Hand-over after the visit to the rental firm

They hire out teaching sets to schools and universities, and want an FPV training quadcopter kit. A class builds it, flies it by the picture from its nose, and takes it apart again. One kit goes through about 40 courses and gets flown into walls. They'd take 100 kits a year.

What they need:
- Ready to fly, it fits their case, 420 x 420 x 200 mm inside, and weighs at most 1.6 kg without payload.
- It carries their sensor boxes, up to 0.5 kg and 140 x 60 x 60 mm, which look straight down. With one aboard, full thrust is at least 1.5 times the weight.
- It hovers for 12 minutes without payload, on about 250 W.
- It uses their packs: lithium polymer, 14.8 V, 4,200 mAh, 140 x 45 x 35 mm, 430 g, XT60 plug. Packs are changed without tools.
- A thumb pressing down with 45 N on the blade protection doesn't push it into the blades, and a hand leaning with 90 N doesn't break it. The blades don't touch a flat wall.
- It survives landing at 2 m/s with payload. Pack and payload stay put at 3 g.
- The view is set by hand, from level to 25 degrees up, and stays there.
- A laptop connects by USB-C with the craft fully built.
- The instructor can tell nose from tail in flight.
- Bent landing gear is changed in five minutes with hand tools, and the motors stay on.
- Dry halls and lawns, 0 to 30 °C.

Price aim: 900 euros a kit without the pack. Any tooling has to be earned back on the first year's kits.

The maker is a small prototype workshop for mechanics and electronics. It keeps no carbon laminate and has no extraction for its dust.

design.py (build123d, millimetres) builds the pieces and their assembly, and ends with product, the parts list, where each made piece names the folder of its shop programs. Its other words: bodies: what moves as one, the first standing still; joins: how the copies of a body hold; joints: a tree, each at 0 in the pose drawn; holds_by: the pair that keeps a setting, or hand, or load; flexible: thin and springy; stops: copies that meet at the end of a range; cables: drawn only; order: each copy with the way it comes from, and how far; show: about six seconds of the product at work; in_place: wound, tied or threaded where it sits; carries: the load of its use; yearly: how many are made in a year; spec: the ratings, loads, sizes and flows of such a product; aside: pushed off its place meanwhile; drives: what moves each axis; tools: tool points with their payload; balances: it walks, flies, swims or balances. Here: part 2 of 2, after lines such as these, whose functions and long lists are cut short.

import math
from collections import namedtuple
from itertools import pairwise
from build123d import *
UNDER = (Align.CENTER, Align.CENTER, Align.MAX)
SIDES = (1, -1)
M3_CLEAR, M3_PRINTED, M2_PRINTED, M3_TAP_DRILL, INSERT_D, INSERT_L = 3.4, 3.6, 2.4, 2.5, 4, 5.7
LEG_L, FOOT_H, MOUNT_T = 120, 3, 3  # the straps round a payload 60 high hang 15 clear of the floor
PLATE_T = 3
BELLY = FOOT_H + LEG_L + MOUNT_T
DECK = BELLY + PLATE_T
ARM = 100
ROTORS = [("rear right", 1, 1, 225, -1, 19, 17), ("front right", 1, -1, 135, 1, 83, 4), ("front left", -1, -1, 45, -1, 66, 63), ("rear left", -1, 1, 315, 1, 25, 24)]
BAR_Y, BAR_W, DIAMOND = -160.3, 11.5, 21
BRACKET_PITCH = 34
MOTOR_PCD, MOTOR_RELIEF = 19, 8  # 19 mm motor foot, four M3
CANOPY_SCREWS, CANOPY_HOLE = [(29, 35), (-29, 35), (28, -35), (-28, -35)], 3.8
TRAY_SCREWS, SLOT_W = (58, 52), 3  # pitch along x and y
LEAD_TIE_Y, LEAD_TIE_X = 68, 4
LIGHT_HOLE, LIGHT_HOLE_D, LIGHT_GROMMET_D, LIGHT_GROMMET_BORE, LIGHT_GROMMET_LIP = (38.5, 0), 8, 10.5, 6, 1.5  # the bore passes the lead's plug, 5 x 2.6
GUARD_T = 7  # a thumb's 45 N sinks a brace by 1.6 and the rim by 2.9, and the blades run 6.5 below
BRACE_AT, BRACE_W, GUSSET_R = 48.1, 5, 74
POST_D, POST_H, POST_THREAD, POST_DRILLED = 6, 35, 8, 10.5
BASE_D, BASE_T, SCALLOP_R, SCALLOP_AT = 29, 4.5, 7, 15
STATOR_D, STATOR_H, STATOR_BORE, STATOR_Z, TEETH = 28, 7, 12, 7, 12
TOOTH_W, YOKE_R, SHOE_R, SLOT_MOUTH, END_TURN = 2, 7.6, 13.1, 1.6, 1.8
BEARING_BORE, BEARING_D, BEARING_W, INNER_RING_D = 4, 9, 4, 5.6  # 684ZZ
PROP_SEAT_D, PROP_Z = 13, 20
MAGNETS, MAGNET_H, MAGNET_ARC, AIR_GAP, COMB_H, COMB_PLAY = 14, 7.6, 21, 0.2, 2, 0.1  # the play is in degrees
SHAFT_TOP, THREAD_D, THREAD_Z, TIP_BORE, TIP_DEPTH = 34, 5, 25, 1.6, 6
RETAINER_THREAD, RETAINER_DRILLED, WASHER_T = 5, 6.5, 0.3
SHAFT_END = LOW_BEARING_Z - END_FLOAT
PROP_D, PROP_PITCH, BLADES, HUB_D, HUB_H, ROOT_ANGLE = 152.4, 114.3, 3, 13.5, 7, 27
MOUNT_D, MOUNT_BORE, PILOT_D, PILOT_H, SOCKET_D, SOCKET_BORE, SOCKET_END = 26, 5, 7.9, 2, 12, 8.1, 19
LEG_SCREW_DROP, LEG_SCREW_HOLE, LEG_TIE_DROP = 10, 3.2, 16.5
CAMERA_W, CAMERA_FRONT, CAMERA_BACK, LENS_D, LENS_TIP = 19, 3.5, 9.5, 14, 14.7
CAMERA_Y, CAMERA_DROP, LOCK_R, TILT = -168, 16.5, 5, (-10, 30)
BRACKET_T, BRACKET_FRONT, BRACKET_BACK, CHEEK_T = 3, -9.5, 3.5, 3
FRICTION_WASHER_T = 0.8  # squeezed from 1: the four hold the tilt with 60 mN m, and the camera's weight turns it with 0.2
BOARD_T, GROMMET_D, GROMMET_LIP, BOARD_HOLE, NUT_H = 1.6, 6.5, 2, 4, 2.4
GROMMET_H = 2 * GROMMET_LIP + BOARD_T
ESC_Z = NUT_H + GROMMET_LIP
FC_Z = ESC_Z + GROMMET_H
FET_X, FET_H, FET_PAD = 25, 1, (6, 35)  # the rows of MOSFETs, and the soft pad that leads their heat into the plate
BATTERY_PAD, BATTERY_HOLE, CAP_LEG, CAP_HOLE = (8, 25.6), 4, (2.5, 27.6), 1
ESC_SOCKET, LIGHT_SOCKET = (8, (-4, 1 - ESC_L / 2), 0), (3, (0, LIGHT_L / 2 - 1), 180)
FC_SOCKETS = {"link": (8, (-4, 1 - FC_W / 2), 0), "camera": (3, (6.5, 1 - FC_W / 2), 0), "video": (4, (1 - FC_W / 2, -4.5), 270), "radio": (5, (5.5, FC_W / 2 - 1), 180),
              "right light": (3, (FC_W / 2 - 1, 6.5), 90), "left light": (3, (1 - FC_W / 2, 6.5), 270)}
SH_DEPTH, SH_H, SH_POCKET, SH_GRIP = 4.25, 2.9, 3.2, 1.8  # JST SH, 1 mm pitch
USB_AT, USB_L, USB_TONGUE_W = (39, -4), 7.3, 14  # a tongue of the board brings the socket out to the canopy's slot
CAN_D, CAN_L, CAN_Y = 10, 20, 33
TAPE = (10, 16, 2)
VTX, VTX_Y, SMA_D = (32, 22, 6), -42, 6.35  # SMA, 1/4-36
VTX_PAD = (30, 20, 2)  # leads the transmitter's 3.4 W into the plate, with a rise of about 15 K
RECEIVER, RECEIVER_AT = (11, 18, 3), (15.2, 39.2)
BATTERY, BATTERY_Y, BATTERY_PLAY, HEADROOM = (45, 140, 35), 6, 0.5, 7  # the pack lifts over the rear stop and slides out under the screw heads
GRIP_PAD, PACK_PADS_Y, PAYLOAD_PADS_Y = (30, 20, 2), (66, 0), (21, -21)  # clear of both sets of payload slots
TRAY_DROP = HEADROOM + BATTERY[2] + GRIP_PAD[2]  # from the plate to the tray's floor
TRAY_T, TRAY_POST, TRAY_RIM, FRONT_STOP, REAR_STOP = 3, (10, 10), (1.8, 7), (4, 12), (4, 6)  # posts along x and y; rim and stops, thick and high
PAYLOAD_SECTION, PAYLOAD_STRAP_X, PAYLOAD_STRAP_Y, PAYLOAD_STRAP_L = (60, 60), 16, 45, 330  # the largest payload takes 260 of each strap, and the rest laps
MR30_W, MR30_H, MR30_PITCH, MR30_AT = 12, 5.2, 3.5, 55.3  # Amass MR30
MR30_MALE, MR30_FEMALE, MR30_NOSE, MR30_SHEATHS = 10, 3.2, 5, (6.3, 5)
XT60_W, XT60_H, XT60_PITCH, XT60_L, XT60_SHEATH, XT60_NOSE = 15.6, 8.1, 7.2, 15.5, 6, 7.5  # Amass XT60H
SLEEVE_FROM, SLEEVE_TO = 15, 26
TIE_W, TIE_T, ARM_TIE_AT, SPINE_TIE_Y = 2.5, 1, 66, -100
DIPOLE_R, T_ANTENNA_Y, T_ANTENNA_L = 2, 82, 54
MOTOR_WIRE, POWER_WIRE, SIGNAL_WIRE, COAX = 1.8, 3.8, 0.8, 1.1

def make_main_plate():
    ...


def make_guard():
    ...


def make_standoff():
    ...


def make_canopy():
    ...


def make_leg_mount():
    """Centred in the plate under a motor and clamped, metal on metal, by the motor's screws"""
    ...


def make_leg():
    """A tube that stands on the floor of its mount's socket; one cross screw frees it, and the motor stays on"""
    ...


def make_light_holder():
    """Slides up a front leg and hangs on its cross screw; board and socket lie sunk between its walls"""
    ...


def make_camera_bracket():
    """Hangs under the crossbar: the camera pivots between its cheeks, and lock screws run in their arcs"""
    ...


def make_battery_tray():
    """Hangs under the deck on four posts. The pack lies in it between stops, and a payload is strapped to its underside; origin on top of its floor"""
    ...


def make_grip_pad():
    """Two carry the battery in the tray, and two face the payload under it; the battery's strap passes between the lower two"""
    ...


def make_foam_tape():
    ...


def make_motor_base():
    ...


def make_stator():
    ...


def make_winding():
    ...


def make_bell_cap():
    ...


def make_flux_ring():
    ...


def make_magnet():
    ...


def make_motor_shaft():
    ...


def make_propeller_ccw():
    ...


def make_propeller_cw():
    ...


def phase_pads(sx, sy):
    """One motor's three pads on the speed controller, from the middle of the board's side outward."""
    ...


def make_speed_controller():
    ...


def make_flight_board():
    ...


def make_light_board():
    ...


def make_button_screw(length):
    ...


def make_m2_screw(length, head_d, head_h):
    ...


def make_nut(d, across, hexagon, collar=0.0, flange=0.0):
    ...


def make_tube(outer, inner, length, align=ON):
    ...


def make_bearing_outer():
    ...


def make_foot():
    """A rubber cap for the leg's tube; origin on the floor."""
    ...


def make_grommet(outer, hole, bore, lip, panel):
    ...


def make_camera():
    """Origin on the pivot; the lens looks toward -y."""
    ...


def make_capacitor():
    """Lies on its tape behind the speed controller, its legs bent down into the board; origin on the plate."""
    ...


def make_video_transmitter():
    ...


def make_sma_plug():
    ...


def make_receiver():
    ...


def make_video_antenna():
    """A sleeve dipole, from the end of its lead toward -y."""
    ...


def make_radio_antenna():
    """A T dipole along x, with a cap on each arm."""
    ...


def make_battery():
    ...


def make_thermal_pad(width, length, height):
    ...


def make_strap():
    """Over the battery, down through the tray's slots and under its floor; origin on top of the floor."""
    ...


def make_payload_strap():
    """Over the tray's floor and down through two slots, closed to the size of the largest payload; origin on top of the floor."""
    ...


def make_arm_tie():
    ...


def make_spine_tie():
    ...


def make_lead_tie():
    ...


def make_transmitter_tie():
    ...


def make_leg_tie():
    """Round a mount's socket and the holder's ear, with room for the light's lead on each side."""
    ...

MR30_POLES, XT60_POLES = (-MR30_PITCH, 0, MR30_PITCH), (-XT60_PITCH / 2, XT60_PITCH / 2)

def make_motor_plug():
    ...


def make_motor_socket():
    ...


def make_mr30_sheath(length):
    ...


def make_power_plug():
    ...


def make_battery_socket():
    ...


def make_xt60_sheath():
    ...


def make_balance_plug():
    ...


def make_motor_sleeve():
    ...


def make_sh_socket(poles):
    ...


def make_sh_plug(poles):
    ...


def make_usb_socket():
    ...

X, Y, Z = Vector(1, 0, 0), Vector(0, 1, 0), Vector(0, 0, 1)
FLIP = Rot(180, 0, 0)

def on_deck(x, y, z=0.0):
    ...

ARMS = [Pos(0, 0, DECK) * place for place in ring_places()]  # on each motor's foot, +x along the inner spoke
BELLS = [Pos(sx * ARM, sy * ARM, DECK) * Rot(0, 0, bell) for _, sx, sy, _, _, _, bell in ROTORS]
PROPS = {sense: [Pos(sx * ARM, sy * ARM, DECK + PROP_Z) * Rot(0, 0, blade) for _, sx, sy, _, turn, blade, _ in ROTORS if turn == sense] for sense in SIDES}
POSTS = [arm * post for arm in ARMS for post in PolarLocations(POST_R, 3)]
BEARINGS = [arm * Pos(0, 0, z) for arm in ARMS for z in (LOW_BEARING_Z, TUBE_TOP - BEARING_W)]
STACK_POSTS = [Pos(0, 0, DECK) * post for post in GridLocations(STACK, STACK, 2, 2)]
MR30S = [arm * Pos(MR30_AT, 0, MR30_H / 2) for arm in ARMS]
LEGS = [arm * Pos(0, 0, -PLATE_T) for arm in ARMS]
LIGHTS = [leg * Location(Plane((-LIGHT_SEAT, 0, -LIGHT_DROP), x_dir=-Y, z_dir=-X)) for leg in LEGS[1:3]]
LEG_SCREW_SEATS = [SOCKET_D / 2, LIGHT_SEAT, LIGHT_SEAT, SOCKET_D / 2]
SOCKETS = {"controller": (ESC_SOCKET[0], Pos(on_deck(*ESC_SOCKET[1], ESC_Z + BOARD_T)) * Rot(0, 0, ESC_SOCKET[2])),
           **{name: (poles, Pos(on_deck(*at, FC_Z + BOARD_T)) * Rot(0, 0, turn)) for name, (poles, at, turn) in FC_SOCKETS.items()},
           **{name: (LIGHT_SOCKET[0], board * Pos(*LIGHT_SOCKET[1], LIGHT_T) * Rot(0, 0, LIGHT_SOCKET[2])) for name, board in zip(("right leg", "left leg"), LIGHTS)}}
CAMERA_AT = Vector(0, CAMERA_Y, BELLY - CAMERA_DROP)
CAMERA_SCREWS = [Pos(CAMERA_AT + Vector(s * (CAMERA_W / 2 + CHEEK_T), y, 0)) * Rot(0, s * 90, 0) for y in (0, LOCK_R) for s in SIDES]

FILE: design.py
TRAY_FLOOR, BATTERY_TOP, BATTERY_END = BELLY - TRAY_DROP, BELLY - HEADROOM, BATTERY_Y + BATTERY[1] / 2
PAYLOAD_FACE = TRAY_FLOOR - TRAY_T - GRIP_PAD[2]
SMA_AT = on_deck(0, VTX_Y - VTX[1] / 2 - 3, VTX_PAD[2] + VTX[2] / 2 + 0.2)
DIPOLE_AT = on_deck(0, SPINE_TIE_Y + 1.5, DIPOLE_R)
POWER_PLUG = Pos(on_deck(-2.3, 130)) * Rot(0, 0, 66) * Rot(0, 46, 0) * Rot(28, 0, 0)
LOOP_R, LOOP_Y, LOOP_Z = 13, BATTERY_END + 16, BATTERY_TOP - 46  # the slack loop of the battery's lead
BATTERY_SOCKET = Pos(LOOP_R, LOOP_Y, LOOP_Z + 8) * Rot(0, -90, 0)
BALANCE_PLUG = Pos(2, BATTERY_END + 13, BATTERY_TOP - 14) * Rot(0, 0, 90) * Rot(90, 0, 0)
YELLOW_SLEEVE, GREEN_SLEEVE = (on_deck(0.4, -73, 3.2), on_deck(0.4, -77.5, 3.2)), (on_deck(3.8, -83.5, 2.6), on_deck(8, -89.5, 1.9))


def sockets_of(poles):
    return [place for count, place in SOCKETS.values() if count == poles]


def sleeve_place(ends):
    return Location(Plane(ends[0], z_dir=ends[1] - ends[0]))


# ================================================================ Wiring

Gate = namedtuple("Gate", "at ahead across twists", defaults=(X, 0))  # where a lead is held; across runs from one wire to the next


def gate_on(place, at, ahead, across=Y):
    frame = Plane(place)
    return Gate(frame.from_local_coords(at), *(frame.from_local_coords(v) - frame.origin for v in (ahead, across)))


def reverse(gate, twists=0):
    return Gate(gate.at, -gate.ahead, gate.across, twists)


def socket_gate(name, empty_poles=0):
    return gate_on(SOCKETS[name][1], (-empty_poles / 2, -SH_GRIP, SH_H / 2), -Y, X)


def lead(way, colours, d=SIGNAL_WIRE, ends_on="frame"):
    """Wires side by side along a way of gates and points."""
    stations, side = [], way[0].across.normalized()
    for a, b in pairwise(k for k, w in enumerate(way) if isinstance(w, Gate)):
        start, end = way[a], way[b]
        run = Edge.make_spline([start.at, *way[a + 1:b], end.at], tangents=[start.ahead.normalized(), end.ahead.normalized()], scale=False)
        steps, frames = max(round(run.length / 4), 2), []
        for k in range(steps + 1):
            ahead = run % (k / steps)
            side = (side - ahead * side.dot(ahead)).normalized()
            frames.append((run @ (k / steps), ahead, side))
        twist = (side.get_signed_angle(end.across, ahead) + 90) % 180 - 90 + 180 * end.twists
        for k, (at, ahead, flat) in enumerate(frames):
            side = flat.rotate(Axis((0, 0, 0), ahead), twist * k / steps)
            if k or not stations:
                stations.append((at, ahead, side * (start.across.length + (end.across.length - start.across.length) * (k / steps) ** 4)))
    wires = []
    for n, colour in enumerate(colours):
        points = [at + across * (n - (len(colours) - 1) / 2) for at, _, across in stations]
        ways = [stations[0][1], *((c - a).normalized() for a, c in zip(points, points[2:])), stations[-1][1]]
        bodies = ["frame"] * (len(points) - 1) + [ends_on]
        wires.append({"d": d, "finish": f"{colour} plastic", "through": [[body, *([round(c, 2) for c in v] for v in (p, t))] for body, p, t in zip(bodies, points, ways)]})
    return wires


def motor_leads():
    """From each winding to its plug, and from each socket past the standoff and under the canopy's flank to the pads."""
    wires = []
    round_post = [[(44.2, 47.5), (44.6, 43.5), (45.6, 39)], [(46.6, 45), (47, 42), (47.6, 38.5)], [(49.1, 42.5), (49.3, 40), (49.6, 37)]]
    inside = [[(44, 33.5, 1), (40.5, 28, 1.1), (37, 22.5, 3.6), (33.8, 18.2, 6.5)], [(46, 31.5, 1), (42.5, 25, 1.1), (38.3, 18, 3.6), (34.2, 12.5, 6.5)],
              [(48.3, 29.5, 1), (44.5, 22, 1.1), (39.5, 13.5, 3.6), (34.5, 6.8, 6.5)]]
    for (_, sx, sy, *_), arm, plug in zip(ROTORS, ARMS, MR30S):
        flat = Y * (MOTOR_WIRE + 0.05)
        wires += lead([gate_on(arm, (9.8, 0, STATOR_Z - END_TURN - 0.6), (1, 0, -1.1), flat), gate_on(arm, (SLEEVE_FROM + 0.5, 0, 1.5), X, flat), gate_on(arm, (SLEEVE_TO, 0, 1.5), X, flat),
                       gate_on(plug, (-MR30_SHEATHS[0], 0, 0), X, Y * MR30_PITCH), gate_on(plug, (0, 0, 0), X, Y * MR30_PITCH)], ["black"] * 3, MOTOR_WIRE)
        back = MR30_MALE + MR30_FEMALE
        for pole, outer, inner, pad in zip(MR30_POLES, round_post, inside, phase_pads(sx, sy)[::-1]):
            way = [on_deck(sx * x, sy * y, z) for (x, y), z in zip(outer, (2.4, 1.8, 1.2))] + [on_deck(sx * x, sy * y, z) for x, y, z in inner]
            wires += lead([*(gate_on(plug, (x, sx * sy * pole, 0), X) for x in (back, back + MR30_SHEATHS[1])), *way,
                           Gate(on_deck(*pad, ESC_Z + BOARD_T + MOTOR_WIRE / 2), Vector(-sx, -0.6 * sy), Y)], ["black"], MOTOR_WIRE)
    return wires


def power_leads():
    wires, low = [], POWER_WIRE / 2 + 0.15
    tails = {1: ("black", [(1.9, 80, 5.4), (0.6, 94, 7.5), (-3.4, 106, 8.2), (-5.4, 118, 8)]), -1: ("red", [(-2, 80, 5), (-1.6, 93, 4.1), (-5.4, 104, 3.8), (-6.2, 112, 3.7), (-3.8, 120.5, 3.2)])}
    for s, (colour, tail) in tails.items():
        pole = s * XT60_PITCH / 2
        wires += lead([Gate(on_deck(s * BATTERY_PAD[0], BATTERY_PAD[1], ESC_Z + BOARD_T + POWER_WIRE / 2), Y), on_deck(s * 7.5, 39, 6.8), on_deck(s * 7.2, 52, 3.6), Gate(on_deck(s * low, LEAD_TIE_Y, low), Y),
                       *(on_deck(*p) for p in tail), *(gate_on(POWER_PLUG, (x, pole, 0), X) for x in (0, XT60_SHEATH))], [colour], POWER_WIRE)
    pair, exit_z = POWER_WIRE + 0.1, BATTERY_TOP - 6
    wires += lead([*(Gate(Vector(-LOOP_R, y, exit_z), Y, X * pair) for y in (BATTERY_END, LOOP_Y - LOOP_R)), Gate(Vector(-LOOP_R, LOOP_Y, exit_z - LOOP_R), -Z, X * pair),
                   Gate(Vector(-LOOP_R, LOOP_Y, LOOP_Z), -Z, Y * (pair + 1)), Gate(Vector(0, LOOP_Y, LOOP_Z - LOOP_R), X, Y * (pair + 2)), Gate(Vector(LOOP_R, LOOP_Y, LOOP_Z), Z, Y * (pair + 3)),
                   *(gate_on(BATTERY_SOCKET, (x, 0, 0), X, Y * XT60_PITCH) for x in (0, XT60_SHEATH))], ["red", "black"], POWER_WIRE)
    balance = gate_on(BALANCE_PLUG, (0, 0, 0), X, Y * 2.5)
    return wires + lead([Gate(balance.at - Y * 13, Y, Z * 2), balance], ["black", "white", "white", "white", "red"], 1.2)


def light_leads():
    """A finished lead with a plug at each end: down through the plate, twisted along a front inner spoke, and under the leg's tie to the light."""
    wires = []
    for s, side, leg, bow in zip(SIDES, ("right", "left"), LEGS[1:3], ((6.3, 8.4, 10.2), (6, 6.8, 7.2))):
        along = [Plane(leg).from_local_coords((x, -s * y, -z)) for x, y, z in ((52, bow[0], 1.7), (39, bow[1], 1.7), (24, bow[2], 2.4), (13, 10.8, 5.2), (4, 9.4, 8))]
        through = [Gate(on_deck(s * LIGHT_HOLE[0], LIGHT_HOLE[1], z), -Z, X) for z in (LIGHT_GROMMET_LIP, -PLATE_T - LIGHT_GROMMET_LIP)]
        beside = Gate(along[2], along[3] - along[1], Z, 5)
        tied = [gate_on(leg, (0, -s * (SOCKET_D + SIGNAL_WIRE) / 2, end * TIE_W / 2 - LEG_TIE_DROP), -Z, X * 0.85) for end in SIDES]
        wires += lead([socket_gate(f"{side} light"), on_deck(s * 30, 6.6, 12.6), on_deck(s * 36.5, 4.2, 8.6), *through, on_deck(s * 39.2, -6, -9.5), on_deck(s * 42, -22, -6.5),
                       on_deck(s * 46.5, -40, -4.6), gate_on(leg, (ARM_TIE_AT, 0, -0.55), -X), gate_on(leg, (58, -s * 2.5, -1.3), (-1, -s * 0.6, -0.1)),
                       *along[:2], beside, *along[3:], *tied, Plane(leg).from_local_coords((-8, -s * 6, -26)), reverse(socket_gate(f"{side} leg"))], ["red", "white", "black"])
    return wires


def signal_leads():
    yellow, green = ([Gate(end, ends[1] - ends[0], Z.cross(ends[1] - ends[0]).normalized() * 0.85) for end in ends] for ends in (YELLOW_SLEEVE, GREEN_SLEEVE))
    video_front, radio_top = VTX_Y + VTX[1] / 2, TAPE[2] + RECEIVER[2]
    return [*lead([socket_gate("controller"), on_deck(ESC_SOCKET[1][0], -26.3, (ESC_Z + FC_Z + SH_H) / 2 + BOARD_T), reverse(socket_gate("link"))],
                  ["black", "red", "white", "white", "white", "white", "yellow", "green"]),
            *lead([socket_gate("video"), on_deck(-26, -7, 13), on_deck(-26, -15, 12), on_deck(-18, -23, 9), Gate(on_deck(-13, video_front, 5), -Y)], ["red", "black", "yellow", "green"]),
            *lead([socket_gate("radio", empty_poles=1), on_deck(12, 30, 11.5), Gate(on_deck(RECEIVER_AT[0], RECEIVER_AT[1] + 3, radio_top + SIGNAL_WIRE / 2), Y - Z * 0.4)], ["red", "black", "white", "yellow"]),
            *lead([socket_gate("camera"), on_deck(6.5, -33, 12.5), on_deck(7.5, -50, 10.5), on_deck(7.3, -61, 5.5), on_deck(3.5, -68, 3.6), *yellow, *green, on_deck(8.6, -92.3, -1.5), on_deck(6.3, -94, -4.3),
                   on_deck(2, -95.5, -4.4), Gate(on_deck(0, SPINE_TIE_Y, -PLATE_T - 0.55), -Y), on_deck(0, -125, -4), on_deck(0, -143, -7), Gate(CAMERA_AT + Vector(0, CAMERA_BACK, 5), -Y)],
                  ["red", "yellow", "black"], ends_on="camera"),
            *lead([Gate(SMA_AT - Y * 10, -Y), on_deck(-1.4, -73, 1.4), on_deck(-1.4, -78, 0.7), on_deck(-0.8, -86, 0.8), Gate(DIPOLE_AT, -Y)], ["black"], COAX),
            *lead([Gate(on_deck(RECEIVER_AT[0] - 1, RECEIVER_AT[1] + RECEIVER[1] / 2, radio_top - 1.5), Y), on_deck(11.5, 59, 2), on_deck(7.5, 70, 1.2), Gate(on_deck(4, T_ANTENNA_Y - 2.5, 1.2), Y)], ["black"], COAX)]


if __name__ == "__main__":
    guard, standoff, tape, grip_pad, payload_strap = make_guard(), make_standoff(), make_foam_tape(), make_grip_pad(), make_payload_strap()
    mount, leg, foot, light_holder, light_board, leg_tie = make_leg_mount(), make_leg(), make_foot(), make_light_holder(), make_light_board(), make_leg_tie()
    fet_pad = make_thermal_pad(*FET_PAD, ESC_Z - FET_H)
    base, stator, winding, cap, flux_ring, magnet, shaft = make_motor_base(), make_stator(), make_winding(), make_bell_cap(), make_flux_ring(), make_magnet(), make_motor_shaft()
    propeller_cw, propeller_ccw, propeller_nut = make_propeller_cw(), make_propeller_ccw(), make_nut(THREAD_D, 8, 4.4, 1.6, 11)
    bearing_outer, bearing_inner, washer = make_bearing_outer(), make_tube(INNER_RING_D, BEARING_BORE, BEARING_W), make_tube(5, 2.2, WASHER_T)
    screw_8, screw_10, screw_12, screw_20, screw_22, shaft_screw, camera_screw = *map(make_button_screw, (8, 10, 12, 20, 22)), make_m2_screw(4, 3.8, 2), make_m2_screw(6, 3.8, 2)
    nut, locknut, insert, friction_washer = make_nut(3, 5.5, NUT_H), make_nut(3, 5.5, NUT_H, 1.6), make_tube(INSERT_D, 3, INSERT_L, UNDER), make_tube(4.5, 2.2, FRICTION_WASHER_T)
    grommet, lead_grommet = make_grommet(GROMMET_D, BOARD_HOLE, 3, GROMMET_LIP, BOARD_T), make_grommet(LIGHT_GROMMET_D, LIGHT_HOLE_D, LIGHT_GROMMET_BORE, LIGHT_GROMMET_LIP, PLATE_T)
    motor_plug, motor_socket, plug_sheath, socket_sheath = make_motor_plug(), make_motor_socket(), *map(make_mr30_sheath, MR30_SHEATHS)
    sleeve, arm_tie, xt60_sheath = make_motor_sleeve(), make_arm_tie(), make_xt60_sheath()
    sockets, plugs = ({poles: make(poles) for poles in (3, 4, 5, 8)} for make in (make_sh_socket, make_sh_plug))
    assembly = Compound(children=[
        Pos(0, 0, BELLY) * make_main_plate(),  # Main plate-1
        Pos(0, 0, DECK) * make_canopy(),  # Canopy-1
        *[Pos(on_deck(*at)) * FLIP * insert for at in CANOPY_SCREWS],  # Canopy insert
        *[Pos(*at, BELLY) * FLIP * screw_8 for at in CANOPY_SCREWS],  # Canopy screw
        *[arm * Pos(0, 0, POST_H) * guard for arm in ARMS],  # Guard
        *[post * standoff for post in POSTS],  # Standoff
        *[post * Pos(0, 0, POST_H + GUARD_T) * screw_12 for post in POSTS],  # Guard screw
        *[post * Pos(0, 0, -PLATE_T) * FLIP * screw_10 for post in POSTS],  # Standoff screw
        *[place * mount for place in LEGS],  # Leg mount
        *[place * leg for place in LEGS],  # Leg
        *[place * Pos(-seat, 0, -LEG_SCREW_DROP) * Rot(0, -90, 0) * screw_20 for place, seat in zip(LEGS, LEG_SCREW_SEATS)],  # Leg screw
        *[place * Pos(SOCKET_D / 2, 0, -LEG_SCREW_DROP) * Rot(0, 90, 0) * locknut for place in LEGS],  # Leg nut
        *[place * Pos(0, 0, -BELLY) * foot for place in LEGS],  # Foot
        *[place * light_holder for place in LEGS[1:3]],  # Light holder
        *[place * Location(Plane((0, 0, -LEG_TIE_DROP), x_dir=Y, z_dir=X)) * leg_tie for place in LEGS[1:3]],  # Leg tie
        *[place * light_board for place in LIGHTS],  # Light board
        *[Pos(s * LIGHT_HOLE[0], LIGHT_HOLE[1], BELLY - LIGHT_GROMMET_LIP) * lead_grommet for s in SIDES],  # Lead grommet
        *[place * hole * Pos(0, 0, -MOUNT_T) * FLIP * screw_10 for place in LEGS for hole in PolarLocations(MOTOR_PCD / 2, 4, 45)],  # Motor screw
        *[arm * base for arm in ARMS],  # Motor base
        *[arm * Pos(0, 0, STATOR_Z) * stator for arm in ARMS],  # Stator
        *[arm * Pos(0, 0, STATOR_Z) * winding for arm in ARMS],  # Winding
        *[place * bearing_outer for place in BEARINGS],  # Bearing outer ring
        *[place * bearing_inner for place in BEARINGS],  # Bearing inner ring
        *[bell * cap for bell in BELLS],  # Bell cap
        *[bell * flux_ring for bell in BELLS],  # Flux ring
        *[bell * pole * magnet for bell in BELLS for pole in PolarLocations(0, MAGNETS)],  # Magnet
        *[bell * shaft for bell in BELLS],  # Motor shaft
        *[bell * Pos(0, 0, SHAFT_END - WASHER_T) * washer for bell in BELLS],  # Shaft washer
        *[bell * Pos(0, 0, SHAFT_END - WASHER_T) * FLIP * shaft_screw for bell in BELLS],  # Shaft screw
        *[place * propeller_cw for place in PROPS[-1]],  # Clockwise propeller
        *[place * propeller_ccw for place in PROPS[1]],  # Anticlockwise propeller
        *[bell * Pos(0, 0, PROP_Z + HUB_H) * propeller_nut for bell in BELLS],  # Propeller nut
        *[arm * Pos(SLEEVE_FROM, 0, 1.5) * sleeve for arm in ARMS],  # Motor sleeve
        *[place * Pos(-MR30_SHEATHS[0], 0, 0) * plug_sheath for place in MR30S],  # Motor plug sheath
        *[place * motor_plug for place in MR30S],  # Motor plug
        *[place * Pos(MR30_MALE, 0, 0) * motor_socket for place in MR30S],  # Motor socket
        *[place * Pos(MR30_MALE + MR30_FEMALE, 0, 0) * socket_sheath for place in MR30S],  # Motor socket sheath
        *[arm * Pos(ARM_TIE_AT, 0, 0) * Rot(0, 0, 90) * arm_tie for arm in ARMS],  # Arm tie
        *[post * Pos(0, 0, -PLATE_T) * FLIP * screw_22 for post in STACK_POSTS],  # Stack screw
        *[post * nut for post in STACK_POSTS],  # Stack nut
        *[post * Pos(0, 0, z - GROMMET_LIP) * grommet for z in (ESC_Z, FC_Z) for post in STACK_POSTS],  # Grommet
        *[post * Pos(0, 0, NUT_H + 2 * GROMMET_H) * locknut for post in STACK_POSTS],  # Stack locknut
        *[Pos(on_deck(s * FET_X, 0)) * fet_pad for s in SIDES],  # Controller pad
        Pos(on_deck(0, 0, ESC_Z)) * make_speed_controller(),  # Speed controller-1
        Pos(on_deck(0, 0, FC_Z)) * make_flight_board(),  # Flight board-1
        Pos(on_deck(*USB_AT, FC_Z + BOARD_T)) * Rot(0, 0, 90) * make_usb_socket(),  # USB socket-1
        *[place * sockets[8] for place in sockets_of(8)],  # Link socket
        *[place * plugs[8] for place in sockets_of(8)],  # Link plug
        *[place * sockets[5] for place in sockets_of(5)],  # Five pole socket
        *[place * plugs[5] for place in sockets_of(5)],  # Five pole plug
        *[place * sockets[4] for place in sockets_of(4)],  # Four pole socket
        *[place * plugs[4] for place in sockets_of(4)],  # Four pole plug
        *[place * sockets[3] for place in sockets_of(3)],  # Three pole socket
        *[place * plugs[3] for place in sockets_of(3)],  # Three pole plug
        Pos(0, 0, DECK) * make_capacitor(),  # Capacitor-1
        *[Pos(on_deck(*at)) * tape for at in ((0, CAN_Y + CAN_L / 2), RECEIVER_AT)],  # Foam tape
        Pos(on_deck(0, VTX_Y)) * make_thermal_pad(*VTX_PAD),  # Transmitter pad-1
        Pos(on_deck(0, VTX_Y, VTX_PAD[2])) * make_video_transmitter(),  # Video transmitter-1
        Pos(on_deck(0, VTX_Y)) * make_transmitter_tie(),  # Transmitter tie-1
        Pos(SMA_AT) * Rot(90, 0, 0) * make_sma_plug(),  # Antenna plug-1
        Pos(DIPOLE_AT) * make_video_antenna(),  # Video antenna-1
        Pos(on_deck(0, SPINE_TIE_Y)) * make_spine_tie(),  # Spine tie-1
        Pos(on_deck(*RECEIVER_AT, TAPE[2])) * make_receiver(),  # Receiver-1
        Pos(on_deck(0, T_ANTENNA_Y, 1.5)) * make_radio_antenna(),  # Radio antenna-1
        Pos(0, BAR_Y, BELLY) * make_camera_bracket(),  # Camera bracket-1
        *[Pos(s * BRACKET_PITCH / 2, BAR_Y, DECK) * screw_12 for s in SIDES],  # Bracket screw
        *[Pos(s * BRACKET_PITCH / 2, BAR_Y, BELLY - BRACKET_T) * FLIP * Rot(0, 0, 30) * locknut for s in SIDES],  # Bracket nut
        Pos(CAMERA_AT) * make_camera(),  # Camera-1
        *[place * friction_washer for place in CAMERA_SCREWS],  # Camera washer
        *[place * Pos(0, 0, FRICTION_WASHER_T) * camera_screw for place in CAMERA_SCREWS],  # Camera screw
        sleeve_place(YELLOW_SLEEVE) * make_tube(3.6, 2.9, math.dist(*YELLOW_SLEEVE)),  # Nose sleeve-1
        sleeve_place(GREEN_SLEEVE) * make_tube(4.2, 3.2, math.dist(*GREEN_SLEEVE)),  # Splice sleeve-1
        Pos(on_deck(0, LEAD_TIE_Y)) * make_lead_tie(),  # Lead tie-1
        POWER_PLUG * xt60_sheath,  # Power plug sheath-1
        POWER_PLUG * Pos(XT60_SHEATH, 0, 0) * make_power_plug(),  # Power plug-1
        Pos(0, BATTERY_Y, BATTERY_TOP) * make_battery(),  # Battery-1
        BATTERY_SOCKET * xt60_sheath,  # Battery socket sheath-1
        BATTERY_SOCKET * Pos(XT60_SHEATH, 0, 0) * make_battery_socket(),  # Battery socket-1
        BALANCE_PLUG * make_balance_plug(),  # Balance plug-1
        Pos(0, 0, TRAY_FLOOR) * make_battery_tray(),  # Battery tray-1
        *[Pos(0, 0, BELLY) * post * insert for post in GridLocations(*TRAY_SCREWS, 2, 2)],  # Tray insert
        *[Pos(0, 0, DECK) * post * screw_8 for post in GridLocations(*TRAY_SCREWS, 2, 2)],  # Tray screw
        *[Pos(0, y, z) * grip_pad for z, row in ((TRAY_FLOOR, PACK_PADS_Y), (PAYLOAD_FACE, PAYLOAD_PADS_Y)) for y in row],  # Grip pad
        Pos(0, 0, TRAY_FLOOR) * make_strap(),  # Battery strap-1
        *[Pos(0, s * PAYLOAD_STRAP_Y, TRAY_FLOOR) * payload_strap for s in SIDES],  # Payload strap
    ])


# ================================================================ Product

def copies(piece, count, group=0):
    """The names of one group of so many copies."""
    return [f"{piece}-{group * count + n + 1}" for n in range(count)]


def thread(male, d, pitch, start, end):
    return {"male": male, "d": d, "pitch": pitch, "from": list(start), "to": list(end)}


def put(names, way, travel):
    return {"put": [names] if isinstance(names, str) else names, "from": [round(c, 4) for c in way], "travel": travel}


def propeller_of(k):
    sense = ROTORS[k][4]
    return f"{'Anticlockwise' if sense > 0 else 'Clockwise'} propeller-{sum(r[4] == sense for r in ROTORS[:k + 1])}"


def rotor_copies(k):
    return [f"{piece}-{k + 1}" for piece in ("Bell cap", "Flux ring", "Motor shaft", "Shaft washer", "Shaft screw", "Propeller nut")] + [propeller_of(k), *copies("Magnet", MAGNETS, k), *copies("Bearing inner ring", 2, k)]


def motor_copies(k):
    return [*(f"{piece}-{k + 1}" for piece in ("Motor base", "Stator", "Winding", "Bell cap", "Flux ring", "Motor shaft", "Shaft washer", "Shaft screw")),
            *copies("Magnet", MAGNETS, k), *copies("Bearing outer ring", 2, k), *copies("Bearing inner ring", 2, k)]


def arm_joins(k):
    n = k + 1
    return [[f"Foot-{n}", f"Leg-{n}", "press"], *([screw, f"Motor base-{n}", "glue"] for screw in copies("Motor screw", 4, k)),  # thread lock that a key undoes
            [f"Motor socket-{n}", f"Motor plug-{n}", "press"],  # held by its spring contacts, and pulled by hand
            [f"Arm tie-{n}", f"Motor socket-{n}", "tie"], [f"Arm tie-{n}", "Main plate-1", "tie"]]


def motor_steps(k):
    """With the plate upside down, the motor lies under it and the leg mount rests on it by its pilot."""
    return [put(motor_copies(k), Z, 15), put(f"Leg mount-{k + 1}", -Z, 10), put(copies("Motor screw", 4, k), -Z, 30)]


def leg_steps(k):
    n, inward = k + 1, Plane(ARMS[k]).x_dir
    lit = ARMS[k].position.Y < 0
    light = [{"group": f"light {k}", "steps": [{"put": [f"Light board-{k}"]}, put(SOCKET_COPIES["right leg" if k == 1 else "left leg"].format("socket"), -inward, 6), put(f"Light holder-{k}", inward, 6)]},
             put(f"@light {k}", -Z, LEG_L)]
    return [put(f"Leg-{n}", -Z, 20), *light * lit, put(f"Leg screw-{n}", -inward, 24), put(f"Leg nut-{n}", inward, 10), put(f"Foot-{n}", -Z, 14)]


def motor_plug_steps(k):
    n, inward = k + 1, Plane(ARMS[k]).x_dir
    return [{"group": f"plug pair {n}", "steps": [{"put": [f"Motor plug-{n}"]}, put(f"Motor plug sheath-{n}", -inward, 8), put(f"Motor socket-{n}", inward, 8), put(f"Motor socket sheath-{n}", inward, 8)]},
            put(f"Motor sleeve-{n}", inward, 8), put(f"@plug pair {n}", Z, 10), {"put": [f"Arm tie-{n}"], "in_place": "tied"}]


SOCKET_COPIES = {name: f"{ {8: 'Link', 5: 'Five pole', 4: 'Four pole', 3: 'Three pole'}[poles]} {{}}-{[n for n in SOCKETS if SOCKETS[n][0] == poles].index(name) + 1}" for name, (poles, _) in SOCKETS.items()}
BATTERY_LIFT = REAR_STOP[1] - GRIP_PAD[2] + 0.5
BLACK, GREY, STEEL, ANODISED = "black plastic", "#4a4d50 plastic", "blackened steel", "#17181a anodised"

SOCKET_BOARDS = {"controller": "Speed controller-1", **dict.fromkeys(FC_SOCKETS, "Flight board-1"), "right leg": "Light board-1", "left leg": "Light board-2"}
MOTOR = "brushless outrunner motor 2807, 1300 rpm/V, 30 A peak, balanced to G2.5, 19 mm foot, M5 shaft"
MR30_M, MR30_F, XT60_M, XT60_F = "Amass MR30-M plug with sheath, 15 A, 30 A peak", "Amass MR30-FB socket with sheath, 15 A, 30 A peak", "Amass XT60H-M plug with sheath, 60 A", "Amass XT60H-F socket with sheath, 60 A"

product = {
    "name": "FPV training quadcopter kit",
    "yearly": 100,
    "pieces": {
        "Main plate": {"folder": "main_plate", "material": "aluminium 7075-T6", "finish": "#2b2c2e anodised"},
        "Canopy": {"folder": "canopy", "material": "PETG", "finish": "#e8642c plastic"},
        "Guard": {"folder": "guard", "material": "PETG", "finish": "#a6adb2 plastic"},
        "Leg": {"folder": "leg", "material": "aluminium 6061-T6", "finish": ANODISED},
        "Leg mount": {"folder": "leg_mount", "material": "aluminium 6061-T6", "finish": ANODISED},
        "Light holder": {"folder": "light_holder", "material": "PETG", "finish": BLACK},
        "Battery tray": {"folder": "battery_tray", "material": "PETG", "finish": BLACK},
        "Camera bracket": {"folder": "camera_bracket", "material": "PETG", "finish": BLACK},
        "Standoff": {"folder": "standoff", "material": "aluminium 6061-T6", "finish": ANODISED,
                     "threads": [thread(False, 3, 0.5, (0, 0, 0), (0, 0, POST_THREAD)), thread(False, 3, 0.5, (0, 0, POST_H), (0, 0, POST_H - POST_THREAD))]},
        "Speed controller": {"folder": "speed_controller", "material": "FR4", "finish": BLACK},
        "Flight board": {"folder": "flight_board", "material": "FR4", "finish": BLACK},
        "Light board": {"folder": "light_board", "material": "FR4", "finish": BLACK},
        "Grip pad": {"folder": "grip_pad", "material": "rubber", "finish": "black rubber"},
        "Foam tape": {"folder": "foam_tape", "material": "foam", "finish": "dark grey foam"},
        "Motor base": {"bought": MOTOR, "material": "aluminium", "finish": ANODISED, "grams": 5,
                       "threads": [thread(False, 3, 0.5, hole.position, hole.position + Z * BASE_T) for hole in PolarLocations(MOTOR_PCD / 2, 4, 45).local_locations]},
        "Stator": {"bought": MOTOR, "material": "electrical steel M270-35A", "finish": "#2f5d3a paint", "grams": 13},
        "Winding": {"bought": MOTOR, "material": "copper", "finish": "copper", "grams": 9},
        "Bearing outer ring": {"bought": MOTOR, "material": "steel", "finish": "stainless steel", "grams": 0.7},
        "Bearing inner ring": {"bought": MOTOR, "material": "steel", "finish": "stainless steel", "grams": 0.3},
        "Bell cap": {"bought": MOTOR, "material": "aluminium", "finish": ANODISED, "grams": 4.5},
        "Flux ring": {"bought": MOTOR, "material": "steel", "finish": "black paint", "grams": 9},
        "Magnet": {"bought": MOTOR, "material": "neodymium", "finish": "nickel", "grams": 0.5},
        "Motor shaft": {"bought": MOTOR, "material": "stainless steel", "finish": "stainless steel", "grams": 4.5, "threads": [thread(True, THREAD_D, 0.8, (0, 0, SHAFT_TOP), (0, 0, THREAD_Z))]},
        "Shaft washer": {"bought": MOTOR, "material": "brass", "finish": "brass", "grams": 0.05},
        "Shaft screw": {"bought": MOTOR, "material": "steel", "finish": STEEL, "grams": 0.2},
        "Clockwise propeller": {"bought": "propeller 6 x 4.5 inch, three blades, clockwise, 5 mm bore", "material": "PC", "finish": "#0c0d0f plastic", "grams": 5},
        "Anticlockwise propeller": {"bought": "propeller 6 x 4.5 inch, three blades, anticlockwise, 5 mm bore", "material": "PC", "finish": "#0c0d0f plastic", "grams": 5},
        "Propeller nut": {"bought": "flanged nylon-insert lock nut M5, low", "material": "steel", "finish": STEEL, "grams": 1.5, "threads": [thread(False, THREAD_D, 0.8, (0, 0, 0), (0, 0, 6))]},
        # The guard, standoff, canopy and tray screws are bought with a nylon locking patch, which the catalogue has no name for
        "Guard screw": {"bought": "ISO7380 M3x12", "finish": STEEL},
        "Standoff screw": {"bought": "ISO7380 M3x10", "finish": STEEL},
        "Canopy screw": {"bought": "ISO7380 M3x8", "finish": STEEL},
        "Tray screw": {"bought": "ISO7380 M3x8", "finish": STEEL},
        "Motor screw": {"bought": "ISO7380 M3x10", "finish": STEEL},
        "Leg screw": {"bought": "ISO7380 M3x20", "finish": STEEL},
        "Bracket screw": {"bought": "ISO7380 M3x12", "finish": STEEL},
        "Stack screw": {"bought": "ISO7380 M3x22", "finish": STEEL},
        "Camera screw": {"bought": "ISO4762 M2x6", "finish": STEEL},
        "Camera washer": {"bought": "nitrile rubber washer 2.2 x 4.5 x 1, 70 Shore A", "material": "rubber", "finish": "black rubber", "grams": 0.02},
        "Stack nut": {"bought": "ISO4032 M3"},
        "Stack locknut": {"bought": "ISO10511 M3"},
        "Bracket nut": {"bought": "ISO10511 M3"},
        "Canopy insert": {"bought": f"INSERT M3x{INSERT_L}"},
        "Tray insert": {"bought": f"INSERT M3x{INSERT_L}"},
        "Leg nut": {"bought": "ISO10511 M3"},
        "Foot": {"bought": "push-on rubber cap for 8 mm tube", "material": "rubber", "finish": "black rubber", "grams": 1.1},
        "Controller pad": {"bought": "soft thermal gap pad 6 x 35 x 4, 6 W/m K, self-adhesive", "material": "silicone", "finish": "#8d9296 rubber", "grams": 2.4},
        "Transmitter pad": {"bought": "thermal pad 30 x 20 x 2, 3 W/m K, adhesive on both faces", "material": "silicone", "finish": "#8d9296 rubber", "grams": 3},
        "Grommet": {"bought": "silicone damping grommet M3 for a 4 mm hole", "material": "silicone", "finish": "#2f7fd0 rubber", "grams": 0.15},
        "Lead grommet": {"bought": "cable grommet, 6 bore, for an 8 mm hole in a 3 mm panel", "material": "rubber", "finish": "black rubber", "grams": 0.2},
        "Capacitor": {"bought": "electrolytic capacitor 470 uF 35 V, low ESR, 10 x 20", "material": "aluminium", "finish": BLACK, "grams": 2.5},
        "USB socket": {"bought": "USB-C socket, 16 pins", "material": "stainless steel", "finish": "stainless steel", "grams": 0.8},
        **{f"{piece} {part}": {"bought": f"JST SH {part}, {poles} poles, 1 A", "material": "PA6", "finish": "#efe9d8 plastic", "grams": 0.04 * poles}
           for piece, poles in (("Link", 8), ("Five pole", 5), ("Four pole", 4), ("Three pole", 3)) for part in ("socket", "plug")},
        "Motor plug": {"bought": MR30_M, "material": "PA6", "finish": "#e3b214 plastic", "grams": 1.1},
        "Motor plug sheath": {"bought": MR30_M, "material": "PA6", "finish": GREY, "grams": 0.3},
        "Motor socket": {"bought": MR30_F, "material": "PA6", "finish": "#e3b214 plastic", "grams": 1},
        "Motor socket sheath": {"bought": MR30_F, "material": "PA6", "finish": GREY, "grams": 0.3},
        "Power plug": {"bought": XT60_M, "material": "PA6", "finish": "#222426 plastic", "grams": 3.3},
        "Power plug sheath": {"bought": XT60_M, "material": "PA6", "finish": "#303336 plastic", "grams": 0.6},
        "Battery socket": {"bought": XT60_F, "material": "PA6", "finish": "#e3b214 plastic", "grams": 3.3},
        "Battery socket sheath": {"bought": XT60_F, "material": "PA6", "finish": GREY, "grams": 0.6},
        "Balance plug": {"bought": "JST XH plug, 5 poles", "material": "PA6", "finish": "white plastic", "grams": 0.5},
        "Battery": {"bought": "lithium-polymer battery 4S 14.8 V 4200 mAh 40 C, 100 mm 12 AWG lead", "material": "lithium polymer", "finish": "#24262b plastic", "grams": 430},
        "Battery strap": {"bought": "hook-and-loop strap 20 x 220", "material": "fabric", "finish": "black fabric", "grams": 6},
        "Payload strap": {"bought": f"double-sided hook-and-loop strap 20 x {PAYLOAD_STRAP_L}", "material": "fabric", "finish": "black fabric", "grams": 5},
        "Camera": {"bought": "FPV camera 19 mm with brass M2 inserts, 5 V 0.6 W", "material": "ABS", "finish": BLACK, "grams": 9,
                   "threads": [thread(False, 2, 0.4, (s * CAMERA_W / 2, y, 0), (s * (CAMERA_W / 2 - 3.5), y, 0)) for s in SIDES for y in (0, LOCK_R)]},
        "Video transmitter": {"bought": "video transmitter 5.8 GHz 600 mW, 7 to 26 V 4 W, SMA, in an aluminium case", "material": "aluminium", "finish": "#8a1f22 anodised", "grams": 9,
                              "threads": [thread(True, SMA_D, 0.706, (0, -VTX[1] / 2 - 2, VTX[2] / 2 + 0.2), (0, -VTX[1] / 2 - 8, VTX[2] / 2 + 0.2))]},
        "Antenna plug": {"bought": "SMA plug for 1.13 mm coaxial lead", "material": "brass", "finish": "brass", "grams": 2, "threads": [thread(False, SMA_D, 0.706, (0, 0, 0), (0, 0, 5))]},
        "Video antenna": {"bought": "sleeve dipole antenna 5.8 GHz", "material": "brass", "finish": BLACK, "grams": 1},
        "Receiver": {"bought": "radio receiver 2.4 GHz, 16 channels, 5 V 0.5 W", "material": "FR4", "finish": "#c9b23a plastic", "grams": 1.5},
        "Radio antenna": {"bought": "T dipole antenna 2.4 GHz", "material": "PVC", "finish": BLACK, "grams": 1},
        **{tie: {"bought": f"cable tie 2.5 x {length}", "material": "PA6", "finish": BLACK, "flexible": True, "grams": 0.2} for tie, length in (("Arm tie", 100), ("Spine tie", 80), ("Lead tie", 60), ("Transmitter tie", 120), ("Leg tie", 80))},
        "Motor sleeve": {"bought": "heat-shrink sleeve 6 x 11", "material": "PVC", "finish": "#1d1e20 rubber", "grams": 0.1},
        "Nose sleeve": {"bought": "heat-shrink sleeve 3 x 4.5", "material": "PVC", "finish": "#e8c819 rubber", "grams": 0.05},
        "Splice sleeve": {"bought": "heat-shrink sleeve 4 x 7", "material": "PVC", "finish": "#1d8f80 rubber", "grams": 0.05},
    },
    "bodies": {"frame": ["Main plate-1"], **{f"{name} rotor": rotor_copies(k) for k, (name, *_) in enumerate(ROTORS)}, "camera": ["Camera-1", *copies("Camera screw", 4), *copies("Camera washer", 4)]},
    "joins": [*(join for k in range(len(ROTORS)) for join in arm_joins(k)),
              *([insert, piece, "press"] for name, piece in (("Canopy insert", "Canopy-1"), ("Tray insert", "Battery tray-1")) for insert in copies(name, 4)),  # knurled, and melted in
              *([screw, "Camera-1", "glue"] for screw in copies("Camera screw", 4)),  # a dry thread-lock patch, which a key undoes
              *([board, holder, "glue"] for board, holder in zip(copies("Light board", 2), copies("Light holder", 2))),  # double-sided tape
              ["Leg tie-1", "Leg mount-2", "tie"], ["Leg tie-2", "Leg mount-3", "tie"],
              *([copy.format("socket"), SOCKET_BOARDS[name], "solder"] for name, copy in SOCKET_COPIES.items()),
              *([copy.format("plug"), copy.format("socket"), "press"] for copy in SOCKET_COPIES.values()),  # friction lock, pulled by hand
              ["USB socket-1", "Flight board-1", "solder"], ["Capacitor-1", "Speed controller-1", "solder"],
              *([pad, "Main plate-1", "glue"] for pad in (*copies("Foam tape", 2), *copies("Controller pad", 2), "Transmitter pad-1")),
              ["Capacitor-1", "Foam tape-1", "glue"], ["Receiver-1", "Foam tape-2", "glue"], ["Video transmitter-1", "Transmitter pad-1", "glue"],
              ["Radio antenna-1", "Main plate-1", "glue"], *([pad, "Battery tray-1", "glue"] for pad in copies("Grip pad", 4)),
              ["Transmitter tie-1", "Main plate-1", "tie"], ["Transmitter tie-1", "Video transmitter-1", "tie"],
              ["Spine tie-1", "Main plate-1", "tie"], ["Spine tie-1", "Video antenna-1", "tie"], ["Lead tie-1", "Main plate-1", "tie"],
              *([strap, "Battery tray-1", "tie"] for strap in ("Battery strap-1", *copies("Payload strap", 2))), ["Battery strap-1", "Battery-1", "tie"]],  # closed by hook and loop
    "joints": [*({"name": name, "type": "hinge", "on": "frame", "moves": f"{name} rotor", "at": [sx * ARM, sy * ARM, DECK + STATOR_Z], "axis": [0, 0, sense]} for name, sx, sy, _, sense, *_ in ROTORS),
               {"name": "camera tilt", "type": "hinge", "on": "frame", "moves": "camera", "at": list(CAMERA_AT), "axis": [-1, 0, 0], "range": list(TILT), "holds_by": ["Camera washer-3", "Camera bracket-1"]}],
    "stops": [{"joint": "camera tilt", "at": end, "between": ["Camera screw-3", "Camera bracket-1"]} for end in TILT],
    # A 6 inch propeller takes 0.09 N m at 16,500 rpm and lifts 8 N.
    # Direct drive: 7.3 mN m/A gives 0.11 N m at 15 A and 0.22 at 30 A; 1,300 rpm/V gives 19,200 rpm at 14.8 V. The controller brakes, and senses the rotor by its back-EMF.
    "drives": [{"joint": name, "by": [f"Stator-{k + 1}", f"Flux ring-{k + 1}"], "rated": 0.11, "peak": 0.22, "speed": 19200 * 6, "brake": False} for k, (name, *_) in enumerate(ROTORS)],
    "tools": [{"on": "Battery tray-1", "at": [0, 0, PAYLOAD_FACE], "payload_kg": 0.5}],  # up to 140 x 60 x 60, strapped to the pads under the tray
    # Payload and battery at 3 g, the four rotors' thrust, and a hand on a guard
    "carries": [{"on": ["Battery tray-1"], "newtons": 28}, {"on": ["Main plate-1"], "newtons": 32}, {"on": ["Guard-1"], "newtons": 90}],
    "balances": True,  # it flies
    # Rails
    #   14.8 V, 17 A in hover and 50 A at full throttle: battery, XT60 pair (the isolator), two 12 AWG wires, speed controller with its capacitor and surge diode
    #     The four 30 A peaks, 120 A, last only while the rotors speed up: 0.1 s warms the lead by 0.7 K. The flight board holds the mean over a second to the plug's 60 A.
    #     As on all such craft this rail has no fuse and the pack no cut-off, which would drop it from the sky; the flight board reads the voltage and warns.
    #   14.8 V, 1 A: fuse on the speed controller, eight-wire link, flight board; on to the video transmitter (0.3 A) by its four-wire lead
    #   5 V, 2 A: step-down converter on the flight board, for camera (0.12 A) and receiver (0.1 A)
    #   5 V: a second converter with its own current limit, for the lights (0.25 A), so that a short on a leg leaves radio and controller running
    #   10 V, 0.1 A: step-down converter on the speed controller, for the gate drivers
    #   3.3 V: a regulator on each stack board, for controllers, display and inertial sensor; the flight board's also runs from USB
    # Loads and inputs
    #   motors 1 to 4: a bridge of six MOSFETs each on the speed controller, three 18 AWG wires and an MR30 pair, 15 A, 30 A peak; throttle by the link
    #     Each bridge has a shunt, by which its controller holds it to 30 A and stops a blocked rotor; their sum goes to the flight board by the link.
    #   camera: three-wire lead to the on-screen display, whose video goes on to the transmitter and its dipole on the spine
    #   receiver: four-wire lead with a five-pole plug to a serial port, coaxial lead to the T antenna; its arming switch and failsafe stop the motors
    #   light boards: a twisted three-wire lead each from the flight board, plugged at both ends
    "cables": [*power_leads(), *motor_leads(), *signal_leads(), *light_leads()],
    "order": [{"put": ["Main plate-1"]},
              put(copies("Lead grommet", 2), Z, 8), put(copies("Standoff", 12), Z, 10), put(copies("Standoff screw", 12), -Z, 14),
              put(copies("Stack screw", 4), -Z, 28), put(copies("Stack nut", 4), Z, 24), put([*copies("Foam tape", 2), *copies("Controller pad", 2), "Transmitter pad-1"], Z, 6),
              *(step for k in range(len(ROTORS)) for step in (*motor_steps(k), *leg_steps(k))),
              {"group": "controller", "steps": [{"put": ["Speed controller-1"]}, put("Link socket-1", Z, 6), put("Capacitor-1", Z, 8), put(copies("Grommet", 4), Z, 8)]},
              {"group": "flight board", "steps": [{"put": ["Flight board-1"]}, put(["USB socket-1", *(SOCKET_COPIES[name].format("socket") for name in FC_SOCKETS)], Z, 6), put(copies("Grommet", 4, 1), Z, 8)]},
              put("@controller", Z, 25), put("@flight board", Z, 18), put(copies("Stack locknut", 4), Z, 10),
              put("Radio antenna-1", Z, 6), put("Receiver-1", Z, 8), put("Video transmitter-1", Z, 12), put("Antenna plug-1", -Y, 8), {"put": ["Transmitter tie-1"], "in_place": "tied"},
              *(put(SOCKET_COPIES[name].format("plug"), socket_gate(name).ahead, 5) for name in SOCKETS), {"put": copies("Leg tie", 2), "in_place": "tied"},
              *(step for k in range(len(ROTORS)) for step in motor_plug_steps(k)),
              put("Power plug sheath-1", Z, 10), put("Power plug-1", Plane(POWER_PLUG).x_dir, 10), {"put": ["Lead tie-1"], "in_place": "tied"},
              put("Camera bracket-1", -Z, 10), put(copies("Bracket screw", 2), Z, 15), put(copies("Bracket nut", 2), -Z, 25),
              put("Camera-1", -Y, 20), *(put(copies(piece, 4)[k::2], X * s, 8) for piece in ("Camera washer", "Camera screw") for k, s in enumerate(SIDES)),
              put(["Nose sleeve-1", "Splice sleeve-1", "Video antenna-1"], Z, 8), {"put": ["Spine tie-1"], "in_place": "tied"},
              {"group": "tray", "steps": [{"put": ["Battery tray-1"]}, put(copies("Tray insert", 4), Z, 8), put(copies("Grip pad", 2), Z, 12), put(copies("Grip pad", 2, 1), -Z, 6),
                                          {"put": copies("Payload strap", 2), "in_place": "threaded"}]},
              put("@tray", -Z, 20), put(copies("Tray screw", 4), Z, 12),
              {"group": "canopy", "steps": [{"put": ["Canopy-1"]}, put(copies("Canopy insert", 4), -Z, 8)]}, put("@canopy", Z, 40), put(copies("Canopy screw", 4), -Z, 14),
              put([propeller_of(k) for k in range(len(ROTORS))], Z, 20), put(copies("Propeller nut", 4), Z, 10), put(copies("Guard", 4), Z, 10), put(copies("Guard screw", 12), Z, 16),
              {"put": ["Battery-1"], "path": [[0, 0, BATTERY_LIFT], [0, 150, 0]], "aside": dict.fromkeys(("Power plug-1", "Power plug sheath-1"), [0, 0, 20])},
              {"put": ["Battery strap-1"], "in_place": "threaded"}, put(["Battery socket sheath-1", "Balance plug-1"], Y, 25), put("Battery socket-1", Z, 8)],
    "show": [{"move": {"camera tilt": 20}, "seconds": 1}, {"light": True, "seconds": 0.5},
             {"move": {name: 360 for name, *_ in ROTORS}, "seconds": 1}, {"move": {name: 2880 for name, *_ in ROTORS}, "seconds": 3.5, "steady": True}],
    "spec": {"grams": 1300, "size": [371, 371, None], "volts": 14.8, "watts": 250, "run_hours": 0.2,
             "loads": [{"on": "Guard-1", "newtons": 45, "way": [0, 0, -1], "at": list((ARMS[0] * Pos(-BRACE_AT, 0, POST_H + GUARD_T)).position)}]},  # a thumb on the middle of a brace
}
